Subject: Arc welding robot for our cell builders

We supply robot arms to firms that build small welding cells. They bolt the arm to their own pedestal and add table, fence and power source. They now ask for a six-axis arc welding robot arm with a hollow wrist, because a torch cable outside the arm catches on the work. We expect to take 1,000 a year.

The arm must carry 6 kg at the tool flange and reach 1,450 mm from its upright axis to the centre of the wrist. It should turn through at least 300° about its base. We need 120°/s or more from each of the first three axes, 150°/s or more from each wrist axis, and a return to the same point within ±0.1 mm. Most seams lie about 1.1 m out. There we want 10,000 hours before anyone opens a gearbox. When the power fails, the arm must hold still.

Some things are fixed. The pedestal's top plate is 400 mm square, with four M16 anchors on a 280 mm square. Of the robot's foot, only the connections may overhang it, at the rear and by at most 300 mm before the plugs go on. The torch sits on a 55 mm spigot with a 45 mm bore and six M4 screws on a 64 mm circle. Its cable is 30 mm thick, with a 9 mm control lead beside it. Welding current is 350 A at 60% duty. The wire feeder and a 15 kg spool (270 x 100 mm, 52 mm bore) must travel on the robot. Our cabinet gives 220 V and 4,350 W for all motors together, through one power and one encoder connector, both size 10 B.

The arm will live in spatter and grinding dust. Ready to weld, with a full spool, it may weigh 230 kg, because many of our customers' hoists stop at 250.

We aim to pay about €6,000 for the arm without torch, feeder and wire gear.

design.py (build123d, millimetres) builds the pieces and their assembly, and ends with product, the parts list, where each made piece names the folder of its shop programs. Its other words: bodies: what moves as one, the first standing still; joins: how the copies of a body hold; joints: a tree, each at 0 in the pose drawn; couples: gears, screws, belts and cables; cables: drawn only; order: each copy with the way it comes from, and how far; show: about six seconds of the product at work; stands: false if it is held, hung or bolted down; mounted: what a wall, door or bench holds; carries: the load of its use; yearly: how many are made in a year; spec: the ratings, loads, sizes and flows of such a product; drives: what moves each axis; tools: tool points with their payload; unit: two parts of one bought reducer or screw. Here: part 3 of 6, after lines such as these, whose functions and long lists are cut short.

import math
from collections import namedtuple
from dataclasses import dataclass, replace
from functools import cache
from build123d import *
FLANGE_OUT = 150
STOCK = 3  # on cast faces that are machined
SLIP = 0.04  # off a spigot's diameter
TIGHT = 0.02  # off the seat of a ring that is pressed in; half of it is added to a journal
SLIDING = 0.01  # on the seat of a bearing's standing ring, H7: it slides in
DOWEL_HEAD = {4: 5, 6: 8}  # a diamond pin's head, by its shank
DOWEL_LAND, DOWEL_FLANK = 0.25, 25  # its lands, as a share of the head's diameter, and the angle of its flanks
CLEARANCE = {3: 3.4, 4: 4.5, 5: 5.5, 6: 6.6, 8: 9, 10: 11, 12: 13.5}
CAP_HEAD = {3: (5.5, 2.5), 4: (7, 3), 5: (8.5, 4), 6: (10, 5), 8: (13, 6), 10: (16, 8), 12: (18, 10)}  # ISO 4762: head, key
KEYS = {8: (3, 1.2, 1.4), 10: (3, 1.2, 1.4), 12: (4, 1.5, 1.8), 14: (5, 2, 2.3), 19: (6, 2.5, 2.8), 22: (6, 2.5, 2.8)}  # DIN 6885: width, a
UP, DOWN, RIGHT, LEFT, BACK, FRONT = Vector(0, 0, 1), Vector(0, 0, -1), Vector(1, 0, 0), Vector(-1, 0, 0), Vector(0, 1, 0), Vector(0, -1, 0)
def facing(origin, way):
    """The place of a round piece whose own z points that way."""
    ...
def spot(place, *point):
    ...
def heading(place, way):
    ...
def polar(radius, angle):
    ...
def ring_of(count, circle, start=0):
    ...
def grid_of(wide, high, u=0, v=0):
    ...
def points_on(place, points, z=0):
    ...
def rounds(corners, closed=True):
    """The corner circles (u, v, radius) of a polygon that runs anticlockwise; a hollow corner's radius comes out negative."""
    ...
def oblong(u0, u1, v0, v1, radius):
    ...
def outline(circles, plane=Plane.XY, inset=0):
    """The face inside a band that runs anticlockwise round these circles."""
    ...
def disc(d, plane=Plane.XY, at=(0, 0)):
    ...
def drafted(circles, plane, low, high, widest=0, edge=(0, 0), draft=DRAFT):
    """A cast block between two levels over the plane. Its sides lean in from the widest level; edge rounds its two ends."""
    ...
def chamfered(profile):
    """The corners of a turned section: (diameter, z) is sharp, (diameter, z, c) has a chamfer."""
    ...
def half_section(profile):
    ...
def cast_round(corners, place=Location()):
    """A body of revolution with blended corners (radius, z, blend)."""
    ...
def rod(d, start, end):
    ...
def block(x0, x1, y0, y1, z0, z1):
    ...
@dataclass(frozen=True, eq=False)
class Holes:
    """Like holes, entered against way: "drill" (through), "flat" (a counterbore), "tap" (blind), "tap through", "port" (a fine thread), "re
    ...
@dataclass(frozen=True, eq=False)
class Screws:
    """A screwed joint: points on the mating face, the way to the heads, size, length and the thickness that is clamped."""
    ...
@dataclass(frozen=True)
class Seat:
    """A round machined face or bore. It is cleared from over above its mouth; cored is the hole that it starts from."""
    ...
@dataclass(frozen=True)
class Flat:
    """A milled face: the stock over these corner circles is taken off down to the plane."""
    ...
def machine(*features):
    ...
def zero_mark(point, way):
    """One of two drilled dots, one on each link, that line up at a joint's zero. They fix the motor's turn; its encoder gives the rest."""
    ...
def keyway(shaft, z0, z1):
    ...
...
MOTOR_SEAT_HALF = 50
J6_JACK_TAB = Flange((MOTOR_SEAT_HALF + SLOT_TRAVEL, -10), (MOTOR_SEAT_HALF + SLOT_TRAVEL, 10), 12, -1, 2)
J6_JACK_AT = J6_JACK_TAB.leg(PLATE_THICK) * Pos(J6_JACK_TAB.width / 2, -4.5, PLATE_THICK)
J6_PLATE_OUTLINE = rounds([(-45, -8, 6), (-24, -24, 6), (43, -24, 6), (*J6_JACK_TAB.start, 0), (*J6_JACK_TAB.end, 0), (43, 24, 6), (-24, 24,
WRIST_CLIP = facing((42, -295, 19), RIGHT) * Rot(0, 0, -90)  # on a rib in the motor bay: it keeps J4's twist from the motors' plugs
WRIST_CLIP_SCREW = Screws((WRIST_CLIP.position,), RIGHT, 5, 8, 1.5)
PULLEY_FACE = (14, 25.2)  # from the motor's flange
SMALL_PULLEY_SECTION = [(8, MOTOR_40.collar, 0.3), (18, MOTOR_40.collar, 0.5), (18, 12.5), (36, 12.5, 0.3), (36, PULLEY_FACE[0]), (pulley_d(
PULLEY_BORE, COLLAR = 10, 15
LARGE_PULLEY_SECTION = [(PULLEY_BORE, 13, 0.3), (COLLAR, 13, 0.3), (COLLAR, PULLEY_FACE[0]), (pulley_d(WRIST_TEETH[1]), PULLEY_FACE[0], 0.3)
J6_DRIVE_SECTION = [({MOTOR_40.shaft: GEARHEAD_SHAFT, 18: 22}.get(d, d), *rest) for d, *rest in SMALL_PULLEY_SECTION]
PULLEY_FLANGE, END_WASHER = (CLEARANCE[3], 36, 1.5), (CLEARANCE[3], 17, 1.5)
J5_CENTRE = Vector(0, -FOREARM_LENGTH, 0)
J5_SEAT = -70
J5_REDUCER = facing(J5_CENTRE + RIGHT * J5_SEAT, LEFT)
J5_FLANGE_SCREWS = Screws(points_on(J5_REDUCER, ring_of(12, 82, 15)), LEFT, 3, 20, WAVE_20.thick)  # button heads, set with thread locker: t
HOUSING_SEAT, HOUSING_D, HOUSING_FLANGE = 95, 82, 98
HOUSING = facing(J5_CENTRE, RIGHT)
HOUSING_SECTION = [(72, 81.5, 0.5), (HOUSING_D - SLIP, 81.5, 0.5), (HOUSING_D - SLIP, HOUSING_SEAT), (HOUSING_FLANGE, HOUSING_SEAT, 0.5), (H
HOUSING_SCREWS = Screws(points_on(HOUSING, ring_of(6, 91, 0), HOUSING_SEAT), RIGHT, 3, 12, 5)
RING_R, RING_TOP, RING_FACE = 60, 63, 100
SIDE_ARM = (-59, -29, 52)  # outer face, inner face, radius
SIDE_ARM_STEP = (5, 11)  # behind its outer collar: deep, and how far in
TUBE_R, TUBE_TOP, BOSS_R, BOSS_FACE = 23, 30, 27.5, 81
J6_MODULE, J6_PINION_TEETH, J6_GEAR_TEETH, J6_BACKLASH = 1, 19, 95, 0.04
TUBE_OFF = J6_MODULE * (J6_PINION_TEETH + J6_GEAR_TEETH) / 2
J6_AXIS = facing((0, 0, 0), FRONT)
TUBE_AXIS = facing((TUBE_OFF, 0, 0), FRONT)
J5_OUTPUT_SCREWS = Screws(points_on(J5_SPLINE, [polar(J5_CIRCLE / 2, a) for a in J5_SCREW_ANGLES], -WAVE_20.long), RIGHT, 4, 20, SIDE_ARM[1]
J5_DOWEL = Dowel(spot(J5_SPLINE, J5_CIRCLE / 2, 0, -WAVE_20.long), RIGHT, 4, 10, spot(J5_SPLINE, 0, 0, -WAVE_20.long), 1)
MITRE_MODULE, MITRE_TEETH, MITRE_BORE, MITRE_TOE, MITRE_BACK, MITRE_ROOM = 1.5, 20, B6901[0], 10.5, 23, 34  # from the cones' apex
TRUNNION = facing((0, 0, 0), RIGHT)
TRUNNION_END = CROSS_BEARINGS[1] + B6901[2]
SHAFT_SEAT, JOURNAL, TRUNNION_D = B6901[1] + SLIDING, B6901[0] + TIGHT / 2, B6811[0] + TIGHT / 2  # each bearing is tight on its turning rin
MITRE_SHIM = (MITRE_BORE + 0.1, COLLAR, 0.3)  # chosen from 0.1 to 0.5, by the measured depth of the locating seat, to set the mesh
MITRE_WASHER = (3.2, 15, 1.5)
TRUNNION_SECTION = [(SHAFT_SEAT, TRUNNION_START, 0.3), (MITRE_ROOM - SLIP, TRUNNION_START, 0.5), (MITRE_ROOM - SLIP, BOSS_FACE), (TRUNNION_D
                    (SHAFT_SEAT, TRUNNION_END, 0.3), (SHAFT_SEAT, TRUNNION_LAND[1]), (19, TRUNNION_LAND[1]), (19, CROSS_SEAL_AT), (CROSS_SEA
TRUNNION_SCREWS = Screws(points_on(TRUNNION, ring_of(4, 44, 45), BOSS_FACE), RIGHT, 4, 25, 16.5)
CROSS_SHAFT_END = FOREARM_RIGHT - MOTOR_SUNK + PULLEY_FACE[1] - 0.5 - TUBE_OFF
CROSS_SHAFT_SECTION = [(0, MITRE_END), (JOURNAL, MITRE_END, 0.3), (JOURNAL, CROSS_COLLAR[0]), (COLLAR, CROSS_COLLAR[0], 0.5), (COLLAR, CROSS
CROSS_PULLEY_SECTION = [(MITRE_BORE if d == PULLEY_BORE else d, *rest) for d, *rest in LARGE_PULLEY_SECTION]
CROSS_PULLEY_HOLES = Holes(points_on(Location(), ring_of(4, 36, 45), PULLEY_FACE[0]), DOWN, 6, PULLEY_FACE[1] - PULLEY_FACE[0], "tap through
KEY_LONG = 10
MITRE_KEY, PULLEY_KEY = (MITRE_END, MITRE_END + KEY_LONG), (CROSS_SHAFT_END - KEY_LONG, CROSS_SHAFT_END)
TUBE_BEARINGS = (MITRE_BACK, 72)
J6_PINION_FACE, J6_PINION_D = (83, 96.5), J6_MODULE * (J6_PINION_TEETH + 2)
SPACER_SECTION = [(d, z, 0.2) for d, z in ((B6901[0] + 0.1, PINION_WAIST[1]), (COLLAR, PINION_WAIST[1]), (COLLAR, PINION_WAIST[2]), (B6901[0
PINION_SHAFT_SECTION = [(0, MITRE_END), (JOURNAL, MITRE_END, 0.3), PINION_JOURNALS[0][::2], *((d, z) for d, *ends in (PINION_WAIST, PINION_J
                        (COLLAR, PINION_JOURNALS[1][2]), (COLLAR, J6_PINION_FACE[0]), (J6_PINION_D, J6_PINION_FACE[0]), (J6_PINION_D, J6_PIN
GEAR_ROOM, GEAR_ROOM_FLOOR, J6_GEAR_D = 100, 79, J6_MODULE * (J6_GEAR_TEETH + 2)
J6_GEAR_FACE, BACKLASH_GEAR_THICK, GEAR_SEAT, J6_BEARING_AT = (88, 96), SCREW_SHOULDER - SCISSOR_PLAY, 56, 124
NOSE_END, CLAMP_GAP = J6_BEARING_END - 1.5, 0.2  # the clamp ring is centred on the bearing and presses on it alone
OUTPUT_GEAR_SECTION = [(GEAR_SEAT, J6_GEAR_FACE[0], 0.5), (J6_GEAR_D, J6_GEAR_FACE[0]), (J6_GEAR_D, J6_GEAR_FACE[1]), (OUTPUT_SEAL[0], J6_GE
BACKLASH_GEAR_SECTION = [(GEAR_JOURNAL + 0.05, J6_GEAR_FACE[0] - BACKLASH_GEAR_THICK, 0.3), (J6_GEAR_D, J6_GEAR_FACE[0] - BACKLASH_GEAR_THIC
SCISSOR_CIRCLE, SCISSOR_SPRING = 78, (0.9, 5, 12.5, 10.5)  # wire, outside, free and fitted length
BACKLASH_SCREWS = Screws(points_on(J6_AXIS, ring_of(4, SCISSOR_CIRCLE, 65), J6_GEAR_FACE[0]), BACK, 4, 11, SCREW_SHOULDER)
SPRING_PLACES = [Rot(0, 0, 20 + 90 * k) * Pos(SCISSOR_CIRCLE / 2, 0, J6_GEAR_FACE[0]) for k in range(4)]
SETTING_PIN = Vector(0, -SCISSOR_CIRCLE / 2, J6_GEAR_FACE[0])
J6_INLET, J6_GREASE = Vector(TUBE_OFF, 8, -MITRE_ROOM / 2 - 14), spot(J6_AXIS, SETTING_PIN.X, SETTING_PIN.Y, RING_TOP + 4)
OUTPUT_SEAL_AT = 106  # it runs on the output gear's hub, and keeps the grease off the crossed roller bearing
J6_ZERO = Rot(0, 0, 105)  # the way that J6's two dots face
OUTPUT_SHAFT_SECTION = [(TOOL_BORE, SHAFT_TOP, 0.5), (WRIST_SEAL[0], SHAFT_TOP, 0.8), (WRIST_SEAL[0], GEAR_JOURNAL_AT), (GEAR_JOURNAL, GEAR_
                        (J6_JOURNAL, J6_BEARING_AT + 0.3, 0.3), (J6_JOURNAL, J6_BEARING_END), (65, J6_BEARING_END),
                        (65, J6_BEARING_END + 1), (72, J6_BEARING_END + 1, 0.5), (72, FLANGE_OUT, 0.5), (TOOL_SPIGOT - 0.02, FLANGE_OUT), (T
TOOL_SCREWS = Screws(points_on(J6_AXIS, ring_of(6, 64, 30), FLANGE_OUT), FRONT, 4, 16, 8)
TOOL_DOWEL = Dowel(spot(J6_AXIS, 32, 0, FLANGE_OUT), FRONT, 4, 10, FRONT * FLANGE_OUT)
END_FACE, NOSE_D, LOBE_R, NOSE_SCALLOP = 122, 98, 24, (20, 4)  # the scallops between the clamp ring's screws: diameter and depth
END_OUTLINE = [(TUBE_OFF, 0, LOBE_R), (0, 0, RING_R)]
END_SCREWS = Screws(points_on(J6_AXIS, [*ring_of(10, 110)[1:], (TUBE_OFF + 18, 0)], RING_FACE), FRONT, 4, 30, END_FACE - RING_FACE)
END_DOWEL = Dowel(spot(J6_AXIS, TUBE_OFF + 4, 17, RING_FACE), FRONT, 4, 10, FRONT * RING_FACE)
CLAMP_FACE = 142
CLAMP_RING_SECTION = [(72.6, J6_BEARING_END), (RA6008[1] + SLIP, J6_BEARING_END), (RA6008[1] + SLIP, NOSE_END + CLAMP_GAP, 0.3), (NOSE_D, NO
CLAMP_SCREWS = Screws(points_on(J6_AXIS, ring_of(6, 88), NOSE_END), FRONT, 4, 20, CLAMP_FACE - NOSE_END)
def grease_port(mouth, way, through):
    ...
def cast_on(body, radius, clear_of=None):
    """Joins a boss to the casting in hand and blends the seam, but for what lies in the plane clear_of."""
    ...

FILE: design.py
@cache
def forearm_window(grow=0):
    """The space between the prongs, with its bevels."""
    with BuildPart() as window:
        for rows, side in ((WINDOW_LEFT, -1), (WINDOW_RIGHT, 1)):
            sections = []
            for y, inner, low, crease, bevel, top in rows:
                wall = [(inner + side * UNDER_BEVEL * min(low + 100, 110), -100), (inner, low), (inner, crease - grow / 2), (bevel + 30 * (bevel - inner) / (top - crease), top + 30 - grow / 2)]
                sections.append(Face(Wire.make_polygon([*((x + side * grow, y, z) for x, z in wall), (10 - side, y, 150), (10 - side, y, -100)])))
            loft(sections, ruled=True)
        root = [*((y + 1.3 * grow, z) for y, z in WINDOW_ROOT), (-800, 160), (-800, -110)]
        extrude(Face(Wire.make_polygon([(0, y, z) for y, z in root])), 150, both=True, mode=Mode.INTERSECT)
    return window.part


@cache
def forearm_skin():
    with BuildPart() as skin:
        extrude(outline(FOREARM_PROFILE, Plane.YZ.offset(FOREARM_LEFT - STOCK)), FOREARM_RIGHT - FOREARM_LEFT + 2 * STOCK, dir=RIGHT)
        cast_on(cast_round([(0, -FOREARM_ROOT - 9, 0), (NECK_R, -FOREARM_ROOT - 9, 0), (NECK_R, 300, 200), (*NECK_END, 0), (0, NECK_END[1], 0)], J6_AXIS), 4)
        crown = [(STOCK, -80), (20, -80), (20, 80), (STOCK, 80), (STOCK + 2, 0)]  # draft on the neck's end
        extrude(Face(Wire.make_polygon([(0, FOREARM_ROOT + y, z) for y, z in crown])), 100, both=True, mode=Mode.SUBTRACT)
    return skin.part

@cache
def forearm_room():
    """The motor bay, the belt ways in the prongs and the passage of the torch cable."""
    bay = [(-264, 16, 8), *((u, v, r - RIM) for u, v, r in FOREARM_SIDE[:4]), (-604, 28, 18), (-604, 6, 18), *((u, v, r - RIM) for u, v, r in FOREARM_SIDE[-2:])]
    with BuildPart() as room:
        extrude(outline(bay, Plane.YZ.offset(FOREARM_LEFT - STOCK - 1)), FOREARM_RIGHT - FOREARM_LEFT + 2 * STOCK + 2, dir=RIGHT)
        add(forearm_window(FOREARM_WALL + 1), mode=Mode.SUBTRACT)
        for place, window in ((J5_HEAD, WINDOW_LEFT), (J6_HEAD, WINDOW_RIGHT)):
            seat = Plane(place)
            inner, outer = (spot(place, 0, 0, z).X for z in (-12, SHIELD_THICK - 12))
            add(block(*sorted((inner, outer)), SHIELD_END, place.position.Y - 40, -30, 130), mode=Mode.SUBTRACT)
            add(block(*sorted((window[0][1], outer)), SHIELD_END, SHIELD_END + SHIELD_THICK, -30, 130), mode=Mode.SUBTRACT)
            extrude(outline(oblong(-MOTOR_SEAT_HALF, MOTOR_SEAT_HALF, -70, 70, 0), seat.offset(2)), -14, mode=Mode.SUBTRACT)
            extrude(outline(oblong(-25, 25, -27, 27, 4), seat.offset(3)), -16)
        add(cast_round([(0, 190, 0), (30, 190, 0), (30, 222, 4), (NECK_R - FOREARM_WALL - 1, 222, 8), (NECK_R - FOREARM_WALL - 1, 300, 190), (NECK_END[0] + 1, 374, 6), (CABLE_HOLE / 2, 406, 8), (CABLE_HOLE / 2, 500, 0), (0, 500, 0)], J6_AXIS))
        extrude(outline(oblong(*HAND_HOLE, 12), Plane.YZ.offset(J5_HEAD.position.X)), 14, dir=RIGHT)
        x, y, z = WRIST_CLIP.position
        extrude(outline(rounds([(y - 7, z - 7, 5), (y + 7, z - 7, 5), (y + 22, 110, 0), (y - 7, 110, 0)]), Plane.YZ.offset(x)), 9, dir=LEFT, mode=Mode.SUBTRACT)
        add(rod(WAVE_20.spline - 4, J5_CENTRE + RIGHT * (FOREARM_LEFT - STOCK - 1), J5_CENTRE + RIGHT * (TIP_LEFT + 4)))
        add(rod(HOUSING_D - 8, J5_CENTRE + RIGHT * (FOREARM_RIGHT + STOCK + 1), J5_CENTRE + RIGHT * (TIP_RIGHT - 4)))
    return room.part


def belt_way(motor, side):
    """A shallow pocket in the rim, under the belt."""
    floor = spot(motor, 0, 0, PULLEY_FACE[0] - 1)
    plane = Plane((floor.X, 0, 0), x_dir=BACK * side, z_dir=RIGHT * side)
    ends = ((motor.position, pulley_d(WRIST_TEETH[0]) / 2 + 5), (J5_CENTRE, pulley_d(WRIST_TEETH[1]) / 2 + 5))
    return Flat(plane, [(p.Y * side, p.Z, radius) for p, radius in ends], MOTOR_SUNK - PULLEY_FACE[0] + 1)


FOREARM_JIGGED = [WRIST_CLIP_SCREW.taps_through(9), LINER_SCREWS.taps, zero_mark((0, FOREARM_ROOT - 10, NECK_R), UP), zero_mark(J5_CENTRE + Vector(TIP_LEFT - 12, 0, TIP_R), UP)]
FOREARM_CUTS = [
    Flat(Plane((FOREARM_LEFT, 0, 0), x_dir=FRONT, z_dir=LEFT), oblong(220, 795, -85, 132, 25), STOCK + 1),
    Seat(J5_CENTRE + RIGHT * FOREARM_LEFT, LEFT, WAVE_20.flange, J5_SEAT - FOREARM_LEFT, 0.5, cored=62, fit=True),
    Seat(J5_REDUCER.position, LEFT, WAVE_20.spline + 3, 11, cored=62),
    J5_FLANGE_SCREWS.taps_through(10),
    belt_way(J5_HEAD, -1),
    Flat(Plane(J5_HEAD), oblong(-56, 56, -26, 26, 8), 3),
    WRIST_PLATE_SCREWS.moved(J5_HEAD).taps_through(13),
    COVER_SCREWS[-1].taps,
    Flat(Plane((FOREARM_RIGHT, 0, 0), x_dir=BACK, z_dir=RIGHT), oblong(-795, -220, -85, 132, 25), STOCK + 1),
    Seat(J5_CENTRE + RIGHT * FOREARM_RIGHT, RIGHT, HOUSING_FLANGE + 1, FOREARM_RIGHT - HOUSING_SEAT, cored=HOUSING_D - 12),
    Seat(J5_CENTRE + RIGHT * HOUSING_SEAT, RIGHT, HOUSING_D, HOUSING_SEAT - TIP_RIGHT + 1, 0.5, cored=HOUSING_D - 12, fit=True),
    HOUSING_SCREWS.taps_through(12),
    belt_way(J6_HEAD, 1),
    Flat(Plane(J6_HEAD), oblong(-56, 56, -26, 26, 8), 3),
    WRIST_PLATE_SCREWS.moved(J6_HEAD).taps_through(13),
    COVER_SCREWS[1].taps,
    Seat(Vector(0, FOREARM_ROOT, 0), BACK, 2 * NECK_R + 8, over=2 * STOCK + 1, cored=56),
    Seat(Vector(0, FOREARM_ROOT, 0), BACK, J4_PILOT, 4, 0.5, cored=56, fit=True),
    J4_OUTPUT_SCREWS.taps,
]


def edges_in(piece, plane, radius):
    """The edges that lie in this plane, within radius of the J4 axis."""
    near = lambda p: abs(plane.to_local_coords(p).Z) < 0.01 and math.hypot(p.X, p.Z) < radius + 0.01
    return [edge for edge in piece.edges() if all(near(edge @ t) for t in (0, 0.3, 0.6, 1))]


@cache
def forearm_casting():
    with BuildPart() as forearm:
        add(forearm_skin())
        add(forearm_window(), mode=Mode.SUBTRACT)
        fillet([edge for edge in forearm.edges(Select.NEW) if (edge @ 0.5).Z > TIP_R], WINDOW_EDGE)
        with BuildPart(mode=Mode.SUBTRACT):  # a bevel inside the right tip, which runs out toward the window
            extrude(outline(rounds([(TIP_RIGHT - 0.5, -780, 0), (TIP_RIGHT + 5, -780, 0), (TIP_RIGHT + 5, -690, 0), (TIP_RIGHT - 0.5, -650, 0)])), 80, both=True)
            loft([outline(FOREARM_PROFILE, Plane.YZ.offset(TIP_RIGHT + out), TIP_BEVEL - out) for out in (-1, 6)], ruled=True, mode=Mode.SUBTRACT)
        add(forearm_room(), mode=Mode.SUBTRACT)
        fillet(edges_in(forearm, Plane(LINER_SEAT), CABLE_HOLE / 2), CABLE_HOLE_EDGE)
    return forearm.part


def make_forearm():
    with BuildPart() as forearm:
        add(forearm_casting())
        machine(*FOREARM_CUTS, *FOREARM_JIGGED)
    return forearm.part


@cache
def wrist_skin():
    outer, inner, radius = SIDE_ARM
    end = RING_FACE + STOCK
    with BuildPart() as skin:
        add(cast_round([(0, RING_TOP - 2, 0), (RING_R, RING_TOP + 5, 4), (RING_R, end, 0), (0, end, 0)], J6_AXIS))
        add(cast_round([(0, -TUBE_TOP - 4, 0), (TUBE_R, -TUBE_TOP - 2, 0), (TUBE_R, end, 0), (0, end, 0)], TUBE_AXIS))
        # the lobe that houses the pinion
        lobe = [(TUBE_OFF, 0, LOBE_R), (0, 0, RING_R - 0.5)]
        loft([outline(lobe, Plane(J6_AXIS).offset(end)), outline(lobe, Plane(J6_AXIS).offset(RING_TOP + 14)), outline(lobe, Plane(J6_AXIS).offset(RING_TOP + 6), 12)], ruled=True)
        with BuildPart(mode=Mode.PRIVATE) as arm:
            extrude(outline([(0, 0, radius - SIDE_ARM_STEP[0]), (-82, 16, 12), (-82, -16, 12)], Plane.YZ), 70, both=True)
            crown = [(outer - 2, -60), (outer - 4, 0), (outer - 2, 60), (inner - 2, 60), (inner, 0), (inner - 2, -60)]
            extrude(Face(Wire.make_polygon([(x, 0, z) for x, z in crown])), 110, both=True, mode=Mode.INTERSECT)
            fillet([edge for edge in arm.edges() if (edge @ 0.5).X > inner - 3 and abs((edge @ 0.5).Z) > 0.01], 3)
        cast_on(arm.part, 5)
        add(cast_round([(0, outer - 4.5, 0), (radius, outer - 2, 0), (radius, outer + SIDE_ARM_STEP[1], 3), (0, outer + SIDE_ARM_STEP[1] + 12, 0)], TRUNNION))
        add(cast_round([(0, inner - 8, 0), (39, inner - 8, 0), (37, inner + 3, 1), (0, inner + 6, 0)], TRUNNION))
        cast_on(cast_round([(0, TUBE_OFF - 6, 0), (TUBE_R - 4, TUBE_OFF - 4, 0), (BOSS_R, TUBE_OFF + 10, 6), (BOSS_R, BOSS_FACE + 2, 0), (0, BOSS_FACE + 3, 0)], TRUNNION), 4)
        add(cast_round([(0, -16, 0), (11, -16, 0), (10, 0, 2), (0, 0, 0)], facing(J6_INLET, DOWN)))
        add(drafted(oblong(BOSS_FACE - 15, BOSS_FACE - 4, -6.5, 6.5, 3), Plane.XY, BOSS_R - 3, BOSS_R + 2, BOSS_R + 2, (1, 0), 5), mode=Mode.SUBTRACT)  # a pocket between the trunnion's upper screws
    return skin.part


@cache
def wrist_room():
    return cast_round([(0, RING_TOP - 6, 0), (23, RING_TOP - 6, 0), (23, GEAR_ROOM_FLOOR + STOCK, 2), (46, GEAR_ROOM_FLOOR + STOCK, 3), (46, RING_FACE + STOCK + 1, 0), (0, RING_FACE + STOCK + 1, 0)], J6_AXIS)


WRIST_JIGGED = [zero_mark((SIDE_ARM[0] + 8, 0, SIDE_ARM[2]), UP), *grease_port(J6_INLET, DOWN, 16)[1:]]
WRIST_CUTS = [
    Flat(Plane(J6_AXIS).offset(RING_FACE), oblong(-88, 106, -85, 85, 25), STOCK + 1),
    Seat(spot(J6_AXIS, 0, 0, RING_FACE), FRONT, GEAR_ROOM, RING_FACE - GEAR_ROOM_FLOOR, 0.5, cored=42, fit=True),
    Seat(spot(J6_AXIS, 0, 0, GEAR_ROOM_FLOOR), FRONT, WRIST_SEAL[1], WRIST_SEAL[2], 0.8, cored=42, fit=True),
    Seat(spot(J6_AXIS, 0, 0, GEAR_ROOM_FLOOR - WRIST_SEAL[2]), FRONT, 51, 12, cored=42),
    Seat(spot(TUBE_AXIS, 0, 0, RING_FACE), FRONT, B6901[1] + 2, RING_FACE - TUBE_BEARINGS[1] - B6901[2]),
    Seat(spot(TUBE_AXIS, 0, 0, TUBE_BEARINGS[1] + B6901[2]), FRONT, SHAFT_SEAT, B6901[2] + SHAFT_SPRING.fitted, 0.5, fit=True),
    Holes((spot(TUBE_AXIS, 0, 0, TUBE_BEARINGS[1]),), FRONT, 18, TUBE_BEARINGS[1] - MITRE_BACK),
    END_SCREWS.taps,
    END_DOWEL.hole(-1),
    Seat(spot(TUBE_AXIS, 0, 0, -TUBE_TOP), BACK, 2 * TUBE_R + 4, over=5),
    Seat(spot(TUBE_AXIS, 0, 0, -TUBE_TOP), BACK, 38, 7, 0.8, fit=True),
    Seat(spot(TUBE_AXIS, 0, 0, 7 - TUBE_TOP), BACK, MITRE_ROOM, TUBE_TOP - 7 + MITRE_BACK),
    Seat(spot(TUBE_AXIS, 0, 0, MITRE_BACK), BACK, SHAFT_SEAT, B6901[2], 0.5, fit=True),
    *grease_port(J6_GREASE, BACK, GEAR_ROOM_FLOOR - RING_TOP),
    Flat(Plane((0, -40, 0), x_dir=RIGHT, z_dir=BACK), oblong(SIDE_ARM[1] + 2, SIDE_ARM[1] + 25, -52, 52, 11), 82),
    Flat(Plane((SIDE_ARM[0], 0, 0), x_dir=FRONT, z_dir=LEFT), oblong(-86, 128, -78, 78, 25), 5),
    Seat(Vector(SIDE_ARM[0], 0, 0), LEFT, WAVE_20.spline, J5_SEAT + WAVE_20.long - SIDE_ARM[0], 0.5, fit=True),
    J5_OUTPUT_SCREWS.clears_from_face(1),
    J5_DOWEL.hole(1),
    Seat(Vector(BOSS_FACE, 0, 0), RIGHT, 2 * BOSS_R + 6, over=5),
    Seat(Vector(BOSS_FACE, 0, 0), RIGHT, MITRE_ROOM, 20, 0.5, fit=True),
    TRUNNION_SCREWS.taps,
]


def make_wrist_body():
    with BuildPart() as wrist:
        add(wrist_skin())
        add(wrist_room(), mode=Mode.SUBTRACT)
        machine(*WRIST_CUTS, *WRIST_JIGGED)
    return wrist.part


# ---------------------------------------------------------------- Prong covers, moulded
def cover_body(wall=0):
    """The right cover's outside, or with a wall the room under it."""
    side, (rim, rim_high) = Plane.YZ.offset(FOREARM_RIGHT), COVER_RIM
    with BuildPart() as body:
        add(drafted(COVER_PROFILE, side, -1 if wall else 0, COVER_DEEP - wall, -(rim + wall) / math.sin(math.radians(COVER_LEAN)), (0, COVER_EDGE - wall), COVER_LEAN))
        for y, z, way in COVER_SCREW_AT:  # a notch down to the rim for each screw
            notch = [(y, z, 4.6 + wall), (y + polar(20, way)[0], z + polar(20, way)[1], 7 + wall)]
            loft([outline(notch, side.offset(h), -0.06 * h) for h in (-2, COVER_DEEP + 1)], ruled=True, mode=Mode.SUBTRACT)
        if not wall:
            add(drafted(COVER_PROFILE, side, 0, rim_high, -4, draft=3))
    return body.part


def make_right_cover():
    with BuildPart() as cover:
        add(cover_body())
        add(cover_body(COVER_WALL), mode=Mode.SUBTRACT)
        machine(replace(COVER_SCREWS[1].clears, d=COVER_HOLE))
    return cover.part


COVER_MIRROR = Plane.YZ.offset((FOREARM_LEFT + FOREARM_RIGHT) / 2)


def make_left_cover():
    with BuildPart() as cover:
        add(mirror(make_right_cover(), COVER_MIRROR, mode=Mode.PRIVATE))
    return cover.part


# ---------------------------------------------------------------- Turned pieces and washers
def washer(bore, outside, thick):
    with BuildPart() as piece:
        with BuildSketch():
            Circle(outside / 2)
            Circle(bore / 2, mode=Mode.SUBTRACT)
        extrude(amount=thick)
    return piece.part


def turned(section, *features):
    with BuildPart() as piece:
        revolve(half_section(section), Axis.Z)
        machine(*features)
    return piece.part


def toothed(section, module, teeth, backlash, face):
    """A turned blank with its teeth cut between two heights."""
    with BuildPart() as gear:
        revolve(half_section(section), Axis.Z)
        flanks = spur_outline(module, teeth, backlash, Plane.XY.offset(face[0]))
        add(block(-120, 120, -120, 120, *face), mode=Mode.SUBTRACT)
        extrude(flanks, face[1] - face[0], dir=UP)
        bore = [p for p in chamfered(section) if p[0] < min(d for d, *_ in section) + 2]
        if bore[0][0]:
            ends = sorted(bore, key=lambda p: p[1])
            revolve(half_section([(0, ends[0][1]), *ends, (0, ends[-1][1])]), Axis.Z, mode=Mode.SUBTRACT)
    return gear.part


def pulley(section, teeth, face, shaft=0, *features):
    with BuildPart() as wheel:
        revolve(half_section(section), Axis.Z)
        rim = [(*tuple(spot(Rot(0, 0, 360 * k / teeth), u, v, 0))[:2], r) for k in range(teeth) for u, v, r in groove_circles(teeth)]
        plane = Plane.XY.offset(face[0])
        extrude(Face(disc(pulley_d(teeth) + 4, plane).outer_wire(), [outline(rim, plane).outer_wire()]), face[1] - face[0] + 1, dir=UP, mode=Mode.SUBTRACT)
        if shaft:
            add(keyway(shaft, 0, face[1] + 1), mode=Mode.SUBTRACT)
        machine(*features)
    return wheel.part


def keyseat(span):
    """It runs out through the shaft's end, so that the whole of a square-ended key bears."""
    width, proud, _ = KEYS[MITRE_BORE]
    return Flat(Plane.YZ.offset(MITRE_BORE / 2 + proud - width), [(0, z, width / 2) for z in span], width)


def spring_pockets(way):
    """In one of the scissor gears; each is as long as the free spring, and bears on one end of it."""
    _, outside, free, fitted = SCISSOR_SPRING
    deep, half = outside / 2 + 0.1, outside / 2 + 1.5
    return [Flat(Plane(place * facing((0, 0, 0), way)).offset(-deep), oblong(-half, half, fitted / 2 - free, fitted / 2, 1.6), deep) for place in SPRING_PLACES]


def end_screw(z, way, size, length, grip):
    """The screw in a shaft's end at height z."""
    return Screws((Vector(0, 0, z),), way, size, length, grip)


def motor_end_screw(motor, length, seat):
    return end_screw(motor.shaft_long, UP, motor.end_screw, length, seat - motor.shaft_long)


J1_END_SCREW = motor_end_screw(MOTOR_130, 20, PINION_FACE[1] + PINION_WASHER[2])
J2_END_SCREW = motor_end_screw(MOTOR_130, 35, J2_INPUT_LONG)
J3_END_SCREW = motor_end_screw(MOTOR_80, 70, J3_INPUT_LONG)
J4_END_SCREW = motor_end_screw(MOTOR_60, 12, J4_DRIVE_FACE[1] + J4_DRIVE_FLANGE[2])
SMALL_END_SCREW = motor_end_screw(MOTOR_40, 8, PULLEY_FACE[1] + PULLEY_FLANGE[2])
LARGE_END_SCREW = end_screw(PULLEY_FACE[1] - 0.5, UP, 3, 8, END_WASHER[2] + 0.5)
MITRE_SCREW = end_screw(MITRE_TOE + 0.5, DOWN, 3, 6, MITRE_WASHER[2] + 0.5)
CROSS_END_SCREW = end_screw(CROSS_SHAFT_END, UP, 3, 8, END_WASHER[2] + 0.5)

CABLE_TUBE_CUTS = [CABLE_TUBE_SCREWS.clears.within(CABLE_TUBE)]
SLEEVE_CUTS = [SLEEVE_SCREWS.clears_from_face().within(J4_AXIS), J4_PULLEY_SCREWS.taps.within(J4_AXIS)]
J4_PULLEY_CUTS = [J4_PULLEY_SCREWS.clears.within(J4_AXIS)]
GUARD_CUTS = [GUARD_SCREWS.clears.within(GUARD)]
HOUSING_CUTS = [HOUSING_SCREWS.clears.within(HOUSING)]
TRUNNION_CUTS = [Holes(points_on(Location(), ring_of(4, 44, 45), TRUNNION_END), UP, 7.5, TRUNNION_END - BOSS_FACE - TRUNNION_SCREWS.grip, "flat"), TRUNNION_SCREWS.clears.within(TRUNNION)]
CROSS_SHAFT_CUTS = [MITRE_SCREW.taps, CROSS_END_SCREW.taps, keyseat(MITRE_KEY), keyseat(PULLEY_KEY)]
PINION_SHAFT_CUTS = [MITRE_SCREW.taps, keyseat(MITRE_KEY)]
J6_GEAR_THICK = J6_GEAR_FACE[1] - J6_GEAR_FACE[0]
OUTPUT_GEAR_CUTS = [BACKLASH_SCREWS.taps_through(J6_GEAR_THICK).within(J6_AXIS), Holes((SETTING_PIN,), DOWN, 3, J6_GEAR_THICK), *spring_pockets(DOWN)]
BACKLASH_GEAR_CUTS = [replace(BACKLASH_SCREWS.clears_from_face(), d=6).within(J6_AXIS), Holes((SETTING_PIN,), UP, 3, BACKLASH_GEAR_THICK), *spring_pockets(UP)]
OUTPUT_SHAFT_CUTS = [TOOL_SCREWS.taps.within(J6_AXIS), TOOL_DOWEL.hole(-1).within(J6_AXIS)]
OUTPUT_SHAFT_MARK = zero_mark((36, 0, FLANGE_OUT - 4), RIGHT).moved(J6_ZERO)
CLAMP_RING_CUTS = [CLAMP_SCREWS.clears.within(J6_AXIS), zero_mark((NOSE_D / 2, 0, CLAMP_FACE - 5), RIGHT).moved(J6_ZERO)]


def make_cable_tube():
    return turned(CABLE_TUBE_SECTION, *CABLE_TUBE_CUTS)


def make_j1_pinion():
    with BuildPart() as pinion:
        add(toothed(PINION_SECTION, J1_MODULE, J1_PINION_TEETH, J1_BACKLASH, PINION_FACE))
        add(keyway(MOTOR_130.shaft, 0, PINION_FACE[1]), mode=Mode.SUBTRACT)
    return pinion.part


def make_pinion_washer():
    return washer(*PINION_WASHER)


def make_j4_sleeve():
    return turned(SLEEVE_SECTION, *SLEEVE_CUTS)


def make_j4_pulley():
    return pulley(J4_PULLEY_SECTION, J4_TEETH[1], J4_BELT_AT, 0, *J4_PULLEY_CUTS)


def make_j4_motor_pulley():
    return pulley(J4_DRIVE_SECTION, J4_TEETH[0], J4_DRIVE_FACE, MOTOR_60.shaft)


def make_j4_pulley_flange():
    return washer(*J4_DRIVE_FLANGE)


def make_guard_tube():
    with BuildPart() as tube:
        add(cast_round([*GUARD_OUTSIDE, *GUARD_BORE[::-1]]))
        machine(*GUARD_CUTS)
    return tube.part


def liner_cone(wall=0):
    tail, mouth = LINER_ENDS
    return Solid.make_cone((LINER_D - LINER_TAPER) / 2 - wall, LINER_D / 2 - wall, mouth - tail, Plane(J6_AXIS).offset(tail))


def liner_moulding():
    face, tail = Plane(LINER_SEAT).offset(LINER_FLANGE), Plane(J6_AXIS).offset(LINER_ENDS[0])
    with BuildPart() as liner:
        add(drafted(LINER_OUTLINE, Plane(J6_AXIS), 400, LINER_ENDS[1], 400, draft=1))
        split(bisect_by=Plane(LINER_SEAT), keep=Keep.TOP)
        add(liner_cone())
        fillet(edges_in(liner, Plane(LINER_SEAT), LINER_D / 2), LINER_ROOT_R)
        split(bisect_by=face, keep=Keep.BOTTOM)
        add(liner_cone(LINER_WALL), mode=Mode.SUBTRACT)
        for plane, radius in ((face, LINER_LIP), (tail, LINER_WALL / 2)):
            end = min(liner.faces().filter_by(GeomType.PLANE), key=lambda f: abs(plane.to_local_coords(f.center()).Z))
            fillet(end.inner_wires()[0].edges(), radius)
    return liner.part


def make_cable_liner():
    with BuildPart() as liner:
        add(liner_moulding())
        machine(LINER_SCREWS.clears)
    return liner.part


def make_small_pulley():
    return pulley(SMALL_PULLEY_SECTION, WRIST_TEETH[0], PULLEY_FACE, MOTOR_40.shaft)


def make_large_pulley():
    return pulley(LARGE_PULLEY_SECTION, WRIST_TEETH[1], PULLEY_FACE, PULLEY_BORE)


def make_j6_drive_pulley():
    return pulley(J6_DRIVE_SECTION, WRIST_TEETH[0], PULLEY_FACE, GEARHEAD_SHAFT)


def make_cross_pulley():
    return pulley(CROSS_PULLEY_SECTION, WRIST_TEETH[1], PULLEY_FACE, MITRE_BORE, CROSS_PULLEY_HOLES)


def make_bearing_spacer():
    return turned(SPACER_SECTION)


def make_pulley_flange():
    return washer(*PULLEY_FLANGE)


def make_end_washer():
    return washer(*END_WASHER)


def make_mitre_washer():
    return washer(*MITRE_WASHER)

def make_bearing_housing():
    return turned(HOUSING_SECTION, *HOUSING_CUTS)


def make_trunnion():
    return turned(TRUNNION_SECTION, *TRUNNION_CUTS)


def make_cross_shaft():
    return turned(CROSS_SHAFT_SECTION, *CROSS_SHAFT_CUTS)


def make_pinion_shaft():
    with BuildPart() as shaft:
        add(toothed(PINION_SHAFT_SECTION, J6_MODULE, J6_PINION_TEETH, J6_BACKLASH, J6_PINION_FACE))
        machine(*PINION_SHAFT_CUTS)
    return shaft.part


def make_output_gear():
    with BuildPart() as gear:
        add(toothed(OUTPUT_GEAR_SECTION, J6_MODULE, J6_GEAR_TEETH, J6_BACKLASH, J6_GEAR_FACE))
        machine(*OUTPUT_GEAR_CUTS)
    return gear.part


def make_backlash_gear():
    with BuildPart() as gear:
        add(toothed(BACKLASH_GEAR_SECTION, J6_MODULE, J6_GEAR_TEETH, J6_BACKLASH, (J6_GEAR_FACE[0] - BACKLASH_GEAR_THICK, J6_GEAR_FACE[0])))
        machine(*BACKLASH_GEAR_CUTS)
    return gear.part


def make_output_shaft():
    return turned(OUTPUT_SHAFT_SECTION, *OUTPUT_SHAFT_CUTS, OUTPUT_SHAFT_MARK)


def make_clamp_ring():
    return turned(CLAMP_RING_SECTION, *CLAMP_RING_CUTS)


# ---------------------------------------------------------------- Milled pieces
END_SPIGOT = 3
END_HOUSING_CUTS = [
    Seat(Vector(0, 0, NOSE_END), UP, RA6008[1] + SLIDING, NOSE_END - J6_BEARING_AT, 0.5, cored=68, fit=True),
    Seat(Vector(TUBE_OFF, 0, RING_FACE - END_SPIGOT), DOWN, 26, END_SPIGOT),
    Seat(Vector(0, 0, RING_FACE - END_SPIGOT), DOWN, OUTPUT_SEAL[1], OUTPUT_SEAL_AT - RING_FACE + END_SPIGOT, 0.8, cored=68, fit=True),
    END_SCREWS.clears.within(J6_AXIS),
    CLAMP_SCREWS.taps.within(J6_AXIS),
    Holes(points_on(Location(), ring_of(6, NOSE_D + NOSE_SCALLOP[0] - 2 * NOSE_SCALLOP[1], 30), NOSE_END), UP, NOSE_SCALLOP[0], NOSE_END - END_FACE, "flat"),
    END_DOWEL.hole(1).within(J6_AXIS),
]
END_HOUSING_BORE = 70


def make_end_housing():
    with BuildPart() as housing:
        extrude(outline(END_OUTLINE, Plane.XY.offset(RING_FACE)), END_FACE - RING_FACE, dir=UP)
        extrude(disc(NOSE_D, Plane.XY.offset(END_FACE)), NOSE_END - END_FACE, dir=UP)
        extrude(disc(GEAR_ROOM - SLIP, Plane.XY.offset(RING_FACE)), END_SPIGOT, dir=DOWN)
        extrude(disc(END_HOUSING_BORE), FLANGE_OUT, dir=UP, mode=Mode.SUBTRACT)
        machine(*END_HOUSING_CUTS)
    return housing.part


INSULATOR_CUTS = [
    Holes(FEEDER_SCREWS.moved(INSULATOR.inverse() * Pos(0, 0, -INSULATOR_THICK)).points, DOWN, 10, INSULATOR_THICK - FEEDER_SCREWS.grip, "flat"),
    FEEDER_SCREWS.clears.within(INSULATOR),
    INSULATOR_SCREWS.taps_through(INSULATOR_THICK).within(INSULATOR),
]


def make_insulator():
    with BuildPart() as plate:
        extrude(outline(oblong(*INSULATOR_SIZE, 6)), INSULATOR_THICK, dir=UP)
        machine(*INSULATOR_CUTS)
    return plate.part


# ---------------------------------------------------------------- Sheet pieces
@dataclass(frozen=True)
class Sheet:
    """A blank on z = 0: its outline and cut-outs as corner circles, its cut holes (x, y, diameter), its legs and the holes drilled afterwards."""

    thick: float
    circles: list
    holes: tuple = ()
    windows: tuple = ()
    flanges: tuple = ()
    drilled: tuple = ()


def cut_holes(screws, place):
    return tuple((p.X, p.Y, CLEARANCE[screws.size]) for p in screws.clears.within(place).points)


def slots(screws, place):
    return tuple([(x - SLOT_TRAVEL / 2, y, d / 2), (x + SLOT_TRAVEL / 2, y, d / 2)] for x, y, d in cut_holes(screws, place))


def centred(size, radius):
    return oblong(-size[0] / 2, size[0] / 2, -size[1] / 2, size[1] / 2, radius)


def folded(sheet):
    with BuildPart() as piece:
        extrude(outline(sheet.circles), sheet.thick, dir=UP)
        for cut in [*(disc(d, at=(x, y)) for x, y, d in sheet.holes), *map(outline, sheet.windows)]:
            extrude(cut, sheet.thick, dir=UP, mode=Mode.SUBTRACT)
        for flange in sheet.flanges:
            add(flange.solids(sheet.thick))
        machine(*sheet.drilled)
    return piece.part


def opened(flange, channel, windows=(), holes=()):
    """A leg of one of the connector box's channels, with windows (point, size) and holes (point, diameter) at these points of the base."""
    on_leg = lambda point: tuple(spot((channel * flange.leg(BOX_THICK) * Rot(180, 0, 0)).inverse(), *point))[:2]
    return replace(flange, holes=tuple((*on_leg(p), d) for p, d in holes), windows=tuple([(on_leg(p)[0] + u, on_leg(p)[1] + v, r) for u, v, r in centred(size, 6)] for p, size in windows))


def box_cover(place, window, *joints):
    return Sheet(BOX_THICK, centred([side + 2 * LID_LAP for side in window], 6), tuple(hole for joint in joints for hole in cut_holes(joint, place)))


CONNECTOR_BOX = Sheet(BOX_THICK, centred(BOX_TOP_FACE, 0), windows=(centred(BOX_LID_WINDOW, 6),), flanges=(opened(BOX_SIDES[0], BOX_TOP, [(HATCH.position, HATCH_WINDOW)]), BOX_SIDES[1]),
                      drilled=(BOX_LID_NUTS.within(BOX_TOP), HATCH_NUTS.within(BOX_TOP)))
BOX_BACK_HOLES = [(RELIEF.position, RELIEF_HOLE), *((p, CLEARANCE[joint.size]) for joint in (BOX_SCREWS, BASE_EARTH_SCREW) for p in joint.points)]
BOX_BACK_SHEET = Sheet(BOX_THICK, centred(BOX_UNDER_FACE, 0), flanges=(opened(BOX_ENDS[0], BOX_UNDER, [(BOX.position, BOX_WINDOW)]), opened(BOX_ENDS[1], BOX_UNDER, holes=BOX_BACK_HOLES)),
                       drilled=(SPACER_SCREWS.clears.within(BOX_UNDER), PANEL_NUTS.within(BOX_UNDER)))
BOX_LID_SHEET = box_cover(BOX_LID, BOX_LID_WINDOW, BOX_LID_SCREWS)
HATCH_SHEET = box_cover(HATCH, HATCH_WINDOW, HATCH_SCREWS, BATTERY_SCREWS)
CONNECTOR_PANEL = Sheet(PANEL_THICK, centred(PANEL_SIZE, 4),
                        (*cut_holes(PANEL_SCREWS, PANEL), *((*tuple((PANEL.inverse() * place).position)[:2], d + 0.3) for place, d in ((WELD_INLET, WELD_INLET_HOLE), (GAS_INLET, GAS_INLET_HOLE)))),
                        tuple([(x + (PANEL.inverse() * place).position.X, y, r) for x, y, r in centred(SOCKET_CUTOUT, 2)] for place in SOCKETS),
                        drilled=(SOCKET_SCREWS.taps_through(PANEL_THICK).within(PANEL), Holes(EARTH_SCREW.points, FRONT, CLEARANCE[EARTH_SCREW.size], PANEL_THICK).within(PANEL)))
TURRET_LID_SHEET = Sheet(LID_THICK, centred(TURRET_LID_SIZE, 6), cut_holes(TURRET_LID_SCREWS, TURRET_LID))
KEEPER_CORNERS = [(u, v, 4) for u, v in grid_of(*KEEPER_SIZE)]
KEEPER_SHEET = Sheet(KEEPER_THICK, rounds([*KEEPER_CORNERS[:3], (*KEEPER_LIP.start, 0), (*KEEPER_LIP.end, 0), KEEPER_CORNERS[3]]), cut_holes(J1_STOP_SCREWS, KEEPER), flanges=(KEEPER_LIP,))
JUNCTION_LID_SHEET = Sheet(LID_THICK, centred(JUNCTION_LID_SIZE, 6), (*cut_holes(JUNCTION_LID_SCREWS, JUNCTION_LID), *cut_holes(FRAME_SCREWS, JUNCTION_LID), *((u, 0, GROMMET_HOLE) for u in JUNCTION_GROMMETS)))
SPOOL_BRACKET_SHEET = Sheet(BRACKET_THICK, SPOOL_BRACKET_OUTLINE, (*cut_holes(SPOOL_BRACKET_SCREWS, SPOOL_BRACKET), *cut_holes(SPINDLE_SCREWS, SPOOL_BRACKET)), flanges=(GUIDE_FLANGE,),
                            drilled=(LEAD_CLAMP_SCREWS.taps_through(BRACKET_THICK).within(SPOOL_BRACKET),))
TAIL_OUTLINE = [(BELT_BOX_END - 7, 6 - BELT_BOX_HALF, 6), (BELT_BOX_END - 7, BELT_BOX_HALF - 6, 6), (66, BELT_BOX_HALF + 10, -10), (0, 0, TAIL_R), (66, -BELT_BOX_HALF - 10, -10)]
TAIL_PLATE = Sheet(TAIL_THICK, TAIL_OUTLINE, ((0, 0, GUARD_D + 0.4),), drilled=(TAIL_SCREWS.clears.within(TAIL), GUARD_SCREWS.taps_through(TAIL_THICK).within(TAIL)))
JACK_HOLE = Holes((JACK_AT.position,), RIGHT, 4, J4_PLATE_THICK, "tap through")
J4_MOTOR_PLATE = Sheet(J4_PLATE_THICK, J4_PLATE_OUTLINE, ((0, 0, MOTOR_60.pilot + 0.2),), slots(J4_PLATE_SCREWS, J4_PLATE), (JACK_TAB,),
                       (J4_MOTOR_SCREWS.moved(J4_MOTOR).taps_through(J4_PLATE_THICK).within(J4_PLATE), JACK_HOLE.within(J4_PLATE)))
WRIST_MOTOR_PLATE = Sheet(PLATE_THICK, WRIST_PLATE_OUTLINE, ((0, 0, MOTOR_40.pilot + 0.2), TENSION_EYE), slots(WRIST_PLATE_SCREWS, Location()), drilled=(SMALL_MOTOR_SCREWS.taps_through(PLATE_THICK),))
J6_MOTOR_PLATE = replace(WRIST_MOTOR_PLATE, circles=J6_PLATE_OUTLINE, holes=WRIST_MOTOR_PLATE.holes[:1], flanges=(J6_JACK_TAB,),
                         drilled=(*WRIST_MOTOR_PLATE.drilled, replace(JACK_HOLE, points=(J6_JACK_AT.position,), depth=PLATE_THICK)))
FEEDER_SHELF = Sheet(SHELF_THICK, SHELF_OUTLINE, (*cut_holes(SHELF_SCREWS, SHELF), *cut_holes(INSULATOR_SCREWS, SHELF), *cut_holes(GAS_VALVE_SCREWS, SHELF)), flanges=SHELF_FLANGES)


def make_connector_box():
    return folded(CONNECTOR_BOX)


def make_box_back():
    return folded(BOX_BACK_SHEET)


def make_box_lid():
    return folded(BOX_LID_SHEET)


def make_battery_hatch():
    return folded(HATCH_SHEET)


def make_connector_panel():
    return folded(CONNECTOR_PANEL)


def make_stop_keeper():
    return folded(KEEPER_SHEET)


def make_turret_lid():
    return folded(TURRET_LID_SHEET)


def make_junction_lid():
    return folded(JUNCTION_LID_SHEET)


def make_spool_bracket():
    return folded(SPOOL_BRACKET_SHEET)


def make_tail_plate():
    return folded(TAIL_PLATE)


def make_j4_motor_plate():
    return folded(J4_MOTOR_PLATE)


def make_wrist_motor_plate():
    return folded(WRIST_MOTOR_PLATE)


def make_j6_motor_plate():
    return folded(J6_MOTOR_PLATE)


def make_feeder_shelf():
    return folded(FEEDER_SHELF)


def make_battery_board():
    return folded(Sheet(BOARD_THICK, centred(BOARD_SIZE, BOARD_CORNER), tuple((x, y, 3.2) for x, y in grid_of(*BOARD_HOLES))))


# ---------------------------------------------------------------- Standard parts
def hexagon(across, z):
    return Face(Wire.make_polygon([(x, y, z) for x, y in ring_of(6, across / math.cos(math.radians(30)))]))


def with_socket(section, key, top, deep):
    with BuildPart() as screw:
        revolve(half_section(section), Axis.Z)
        extrude(hexagon(key, top), deep, dir=DOWN, mode=Mode.SUBTRACT)
    return screw.part


def shank(size, length):
    return [(0, -length), (size, -length, min(0.12 * size, 0.6)), (size, 0)]


@cache
def make_cap_screw(size, length):
    head, key = CAP_HEAD[size]
    return with_socket([*shank(size, length), (head, 0), (head, size, 0.1 * size), (0, size)], key, size, 0.55 * size)


@cache
def make_button_screw(size, length):
    return with_socket([*shank(size, length), (1.9 * size, 0), (1.9 * size, 0.08 * size), (1.7 * size, 0.22 * size), (0.8 * size, 0.55 * size), (0, 0.55 * size)], 0.62 * size, 0.55 * size, 0.35 * size)


@cache
def make_shoulder_screw(size, length):
    shoulder = BACKLASH_SCREWS.grip
    return with_socket([*shank(size, length)[:2], (size, -shoulder), (size + 1, -shoulder), (size + 1, 0), (2 * size, 0), (2 * size, 3.5, 0.4), (0, 3.5)], 2.5, 3.5, 2)


def screws(joint, link, style=make_cap_screw):
    return [link * place * style(joint.size, joint.length) for place in joint.places]


def hex_part(across, z0, z1, section, bore=0):
    with BuildPart() as part:
        extrude(hexagon(across, z0), z1 - z0, dir=UP)
        if section:
            revolve(half_section(section), Axis.Z)
        if bore:
            extrude(disc(bore), 100, both=True, mode=Mode.SUBTRACT)
    return part.part


@cache
def make_clinch_nut():
    return turned([(4, -0.9), (CLINCH_D, -0.9), (CLINCH_D, 0), (7.9, 0), (7.9, 2), (4, 2)])


@cache
def make_jack_screw():
    return hex_part(7, 0, 2.8, [*shank(4, JACK_LONG), (0, 0)])


@cache
def make_nut(size, across, high):
    return hex_part(across, 0, high, None, size)


@cache
def make_dowel(d, length):
    """The shank lies under z = 0; the head bears on two lands at +y and -y."""
    shank_d, head_d, half = d + TIGHT / 2, DOWEL_HEAD[d] - SLIDING, length / 2
    tip, land = DOWEL_HEAD[d] / 2, DOWEL_LAND * DOWEL_HEAD[d] / 2
    flank = tip * math.tan(math.radians(DOWEL_FLANK))
    diamond = [(land + flank, 0), (land, tip), (-land, tip), (-land - flank, 0), (-land, -tip), (land, -tip)]
    with BuildPart() as pin:
        revolve(half_section([(0, 0), (head_d, 0), (head_d, half, 0.1 * d), (0, half)]), Axis.Z)
        extrude(Face(Wire.make_polygon(diamond)), half, dir=UP, mode=Mode.INTERSECT)
        revolve(half_section([(0, -half), (shank_d, -half, 0.1 * d), (shank_d, 0), (0, 0)]), Axis.Z)
    return pin.part


@cache
def make_key():
    width = KEYS[MITRE_BORE][0]
    with BuildPart() as key:
        extrude(outline(oblong(-width, 0, -width / 2, width / 2, 0.2)), KEY_LONG, dir=UP)
    return key.part


def key_place(span):
    return Pos(MITRE_BORE / 2 + KEYS[MITRE_BORE][1], 0, span[0])


@cache
def make_scissor_spring():
    """Along z, centred, at its fitted length; its ends are closed and ground."""
    wire, outside, _, fitted = SCISSOR_SPRING
    long = fitted - wire - 0.2
    coil = Helix(long / 6.5, long, (outside - wire) / 2, center=(0, 0, -long / 2))
    with BuildPart() as spring:
        sweep(disc(wire, Plane(coil @ 0, z_dir=coil % 0)), coil, is_frenet=True)
        add([washer(outside - 2 * wire - 0.1, outside + 0.1, wire - 0.2).moved(facing(way * fitted / 2, -way)) for way in (UP, DOWN)])
    return spring.part


@cache
def make_o_ring(bore, cord=O_RING):
    with BuildPart() as ring:
        Torus((bore + cord) / 2, cord / 2)
    return ring.part


@cache
def make_bearing_ring(size, outer):
    """The balls or rollers are drawn as a band on the inner ring that runs in the outer ring's raceway."""
    bore, outside, wide = size
    race, crest, play = bore + 0.32 * (outside - bore), bore + 0.7 * (outside - bore), 0.05 * outer
    track = [(d + play, wide / 2 + side * (wide / 4 + play)) for d, side in ((race, -1), (crest, -1), (crest, 1), (race, 1))]
    body = [(outside, wide, 0.3), (outside, 0, 0.3)] if outer else [(bore, wide, 0.3), (bore, 0, 0.3)]
    return turned([(race + play, 0), *track, (race + play, wide), *body])


@cache
def make_lip_seal(size):
    bore, outside, wide = size
    step = min(1, (outside - bore) / 12)  # a narrow seal has thinner walls
    return turned([(bore + 2 * step, 0), (outside + SEAL_TIGHT, 0, 0.4), (outside + SEAL_TIGHT, wide, 0.4), (outside - 3 * step, wide), (outside - 3 * step, 1.8),
                   (bore + 4.5 * step, 1.8), (bore + 3 * step, wide - 1), (bore + step, wide - 1), (bore - 0.8, wide - 2.5)])


@cache
def make_grease_plug():
    return with_socket([*shank(GREASE_PORT, 8), (14, 0), (14, 3, 0.5), (0, 3)], 5, 3, 5)


@cache
def make_inlet_plug():
    return with_socket([*shank(GREASE_PORT, 8), (0, 0)], 5, 0, 4)


def make_tube_cap():
    return turned([(0, 0), (38 + SEAL_TIGHT, 0, 0.4), (38 + SEAL_TIGHT, 7, 0.5), (34, 7), (34, 2), (0, 2)])


@cache
def make_buffer(size, joint):
    with BuildPart() as buffer:
        add(drafted(centred(size, 5), Plane.XY, 0, size[2], 0, (0, 2), 3))
        machine(joint.clears, *(Seat(head, UP, 12, over=size[2]) for head in joint.heads))
    return buffer.part


def make_j1_stop():
    long, wide, high = J1_STOP_SIZE
    with BuildPart() as buffer:
        extrude(outline(oblong(1 - wide / 2, wide / 2 - 1, 1, high - 1, 3), Plane.YZ), long / 2 - J1_STOP_PLATE, both=True)
        for way in (LEFT, RIGHT):
            extrude(outline(oblong(-wide / 2, wide / 2, 0, high, 3), Plane.YZ.offset(way.X * long / 2)), J1_STOP_PLATE, dir=-way)
    return buffer.part


@cache
def make_wave_spring(spring):
    """It stands on z = 0, and is drawn 0.2 into the ring that it presses."""
    rise, steps = spring.fitted + 0.2 - spring.thick, 12 * spring.waves
    rims = [Edge.make_spline([Vector(*polar(d / 2, 360 * k / steps), rise * math.sin(math.pi * k / 12) ** 2) for k in range(steps)], periodic=True) for d in (spring.bore, spring.outside)]
    with BuildPart() as ring:
        add(Solid.extrude(Face.make_surface_from_curves(*rims), UP * spring.thick))
    return ring.part


def grommet_section(bore, hole, wall, rim):
    return [(bore, 3), (rim, 3, 1), (rim, 0), (hole, 0), (hole, -wall), (hole + 3, -wall), (hole - 1, -wall - 3), (bore, -wall - 3)]


def make_grommet(bore, hole, wall, rim):
    return turned(grommet_section(bore, hole, wall, rim))


def pierced(section, leads):
    """A rubber insert that grips each of its leads."""
    return turned(section, *(Holes((Vector(x, y, 20),), UP, d, 40) for x, y, d in leads))


def make_cable_entry(hole, wall, rim, leads):
    return pierced(grommet_section(0, hole, wall, rim), leads)

def make_bush(size, seat):
    bore, rim, thick, long = size
    barbs = [corner for z in range(5, min(long, 20) - 4, 5) for corner in ((seat - 0.4, z), (seat + 0.3, z), (seat + 0.3, z + 1.5), (seat - 0.4, z + 4))]
    return turned([(bore, 0, 1.5), (rim, 0, 0.3), (rim, thick), (seat - 0.4, thick), *barbs, (seat - 0.4, long), (bore, long, 0.3)])


def make_conduit_flange():
    with BuildPart() as flange:
        extrude(outline([(42, 0, 9), (0, 0, 31), (-42, 0, 9), (0, 0, 31)]), 6, dir=UP)
        revolve(half_section([(0, 6), (56, 6), (50, 16), (42, 18), (42, 30, 2), (0, 30)]), Axis.Z)
        extrude(disc(BUNDLE_D + 0.5), 30, dir=UP, mode=Mode.SUBTRACT)
        machine(CONDUIT_SCREWS.clears.within(CONDUIT_FLANGE))
    return flange.part


def clip_ring(d):
    return Vector(CLIP_RING[0] + d / 2, 0, CLIP_RING[1] + d / 2)


@cache
def make_cable_clip(d):
    ring = clip_ring(d)
    with BuildPart() as clip:
        extrude(outline(oblong(-6, 6.5, -5, 5, 2)), 1.5, dir=UP)
        add(block(5, 7, -4, 4, 1, ring.Z))
        add(rod(d + 3.5, ring + FRONT * 5, ring + BACK * 5))
        add(rod(d + 0.5, ring + FRONT * 6, ring + BACK * 6), mode=Mode.SUBTRACT)
        extrude(disc(CLEARANCE[5]), 1.5, dir=UP, mode=Mode.SUBTRACT)
    return clip.part


@cache
def make_harness_clamp():
    """Its two lined halves and their screws are drawn as one."""
    centre, half = UP * HARNESS_CLAMP_HIGH, HARNESS_CLAMP_WIDE / 2
    with BuildPart() as clamp:
        extrude(hexagon(11, 0), HARNESS_CLAMP_HIGH, dir=UP)
        add(rod(BUNDLE_D + 8, centre + FRONT * half, centre + BACK * half))
        extrude(outline(oblong(-28, 28, -6, 6, 4), Plane(centre)), 2, both=True)
        add([rod(7, centre + RIGHT * x, centre + Vector(x, 0, 5)) for x in (-23.5, 23.5)])
        add(rod(BUNDLE_D, centre + FRONT * half, centre + BACK * half), mode=Mode.SUBTRACT)
        machine(HARNESS_CLAMP_SCREW.taps)
    return clamp.part


def make_lead_clamp():
    """Its two halves are drawn as one."""
    _, wide, high = LEAD_CLAMP_SIZE
    with BuildPart() as clamp:
        extrude(outline(centred(LEAD_CLAMP_SIZE, 2)), high, dir=UP)
        add([rod(d, (u, -wide, high / 2), (u, wide, high / 2)) for u, (*_, d) in zip(CLAMPED_LEADS, J1_LEADS)], mode=Mode.SUBTRACT)
        machine(LEAD_CLAMP_SCREWS.clears.within(LEAD_CLAMP))
    return clamp.part


@cache
def make_belt(length, teeth):
    """Its teeth are left off."""
    band = [(0, 0, pulley_d(teeth[0]) / 2), (belt_centres(length, *teeth), 0, pulley_d(teeth[1]) / 2)]
    with BuildPart() as belt:
        extrude(outline(band, inset=-BELT_THICK), BELT_WIDE / 2, both=True)
        extrude(outline(band, inset=-0.01), BELT_WIDE, both=True, mode=Mode.SUBTRACT)
    return belt.part


def belt_place(motor, face, toward):
    start, way = spot(motor, 0, 0, sum(face) / 2), heading(motor, UP)
    return Location(Plane(start, x_dir=(toward - start) - way * (toward - start).dot(way), z_dir=way))


@cache
def make_mitre_gear():
    """z = 0 is the cones' apex. The teeth are straight, so the two gears are alike."""
    cone, m = MITRE_MODULE * MITRE_TEETH / math.sqrt(2), MITRE_MODULE
    tooth = [(-1.4 * m, 0.92 * m), (-0.4 * m, 0.83 * m), (0, 0.72 * m), (0.5 * m, 0.5 * m), (0.95 * m, 0.24 * m)]  # over the pitch cone, half thickness
    heel = [Vector((cone + h) / math.sqrt(2), side * w, (cone - h) / math.sqrt(2)) for side, run in ((1, tooth), (-1, tooth[::-1])) for h, w in run]
    root_r, root_z = (cone - 1.25 * m) / math.sqrt(2), (cone + 1.25 * m) / math.sqrt(2)
    toe, back = 0.7, MITRE_BACK - MITRE_SHIM[2]
    with BuildPart() as gear:
        revolve(half_section([(MITRE_BORE, MITRE_TOE), (17.5, MITRE_TOE), (2 * root_r * toe, root_z * toe), (2 * root_r, root_z), (2 * root_r - 3, root_z + 2.5),
                              (22, back - 0.7), (COLLAR, back - 0.7), (COLLAR, back), (MITRE_BORE, back, 0.3)]), Axis.Z)
        one = Solid.make_loft([Wire.make_polygon([p * f for p in heel]) for f in (toe + 0.01, 0.99)], ruled=True)
        add([one.rotate(Axis.Z, 360 * k / MITRE_TEETH) for k in range(MITRE_TEETH)])
        add(keyway(MITRE_BORE, 0, MITRE_BACK), mode=Mode.SUBTRACT)
    return gear.part


# ---------------------------------------------------------------- Servo motors: z = 0 is the flange, the shaft points to +z, the leads leave at +y
def motor_rooms(motor):
    """The stator's diameter and ends, the rotor's diameter, and the brake's ends."""
    return 0.7 * motor.square, -motor.ear - 2, -0.68 * motor.body, 0.42 * motor.square, -0.74 * motor.body, 4 - motor.body


def shaft_key(d, z0, z1):
    width, proud, _ = KEYS[d]
    return Solid.extrude(outline([(0, z0 + width / 2, width / 2 - 0.01), (0, z1 - width / 2, width / 2 - 0.01)], Plane.YZ.offset(d / 2 + proud)), LEFT * width)


def octagon(square, cut, radius):
    a, b = square / 2, square / 2 - cut
    return rounds([(x, y, radius) for x, y in ((a, -b), (a, b), (b, a), (-b, a), (-a, b), (-a, -b), (-b, -a), (b, -a))])


POWER_SOCKET, ENCODER_SOCKET = facing((0, 93, -71), BACK), facing((0, 48, -158), BACK)  # on the 130 motor


def lead_ends(motor):
    """Where the power lead and the encoder lead plug in."""
    return Vector(0, motor.square / 2 + 5, -0.55 * motor.body), Vector(0, motor.square / 2 + 5, -motor.body - motor.cap_long / 2)
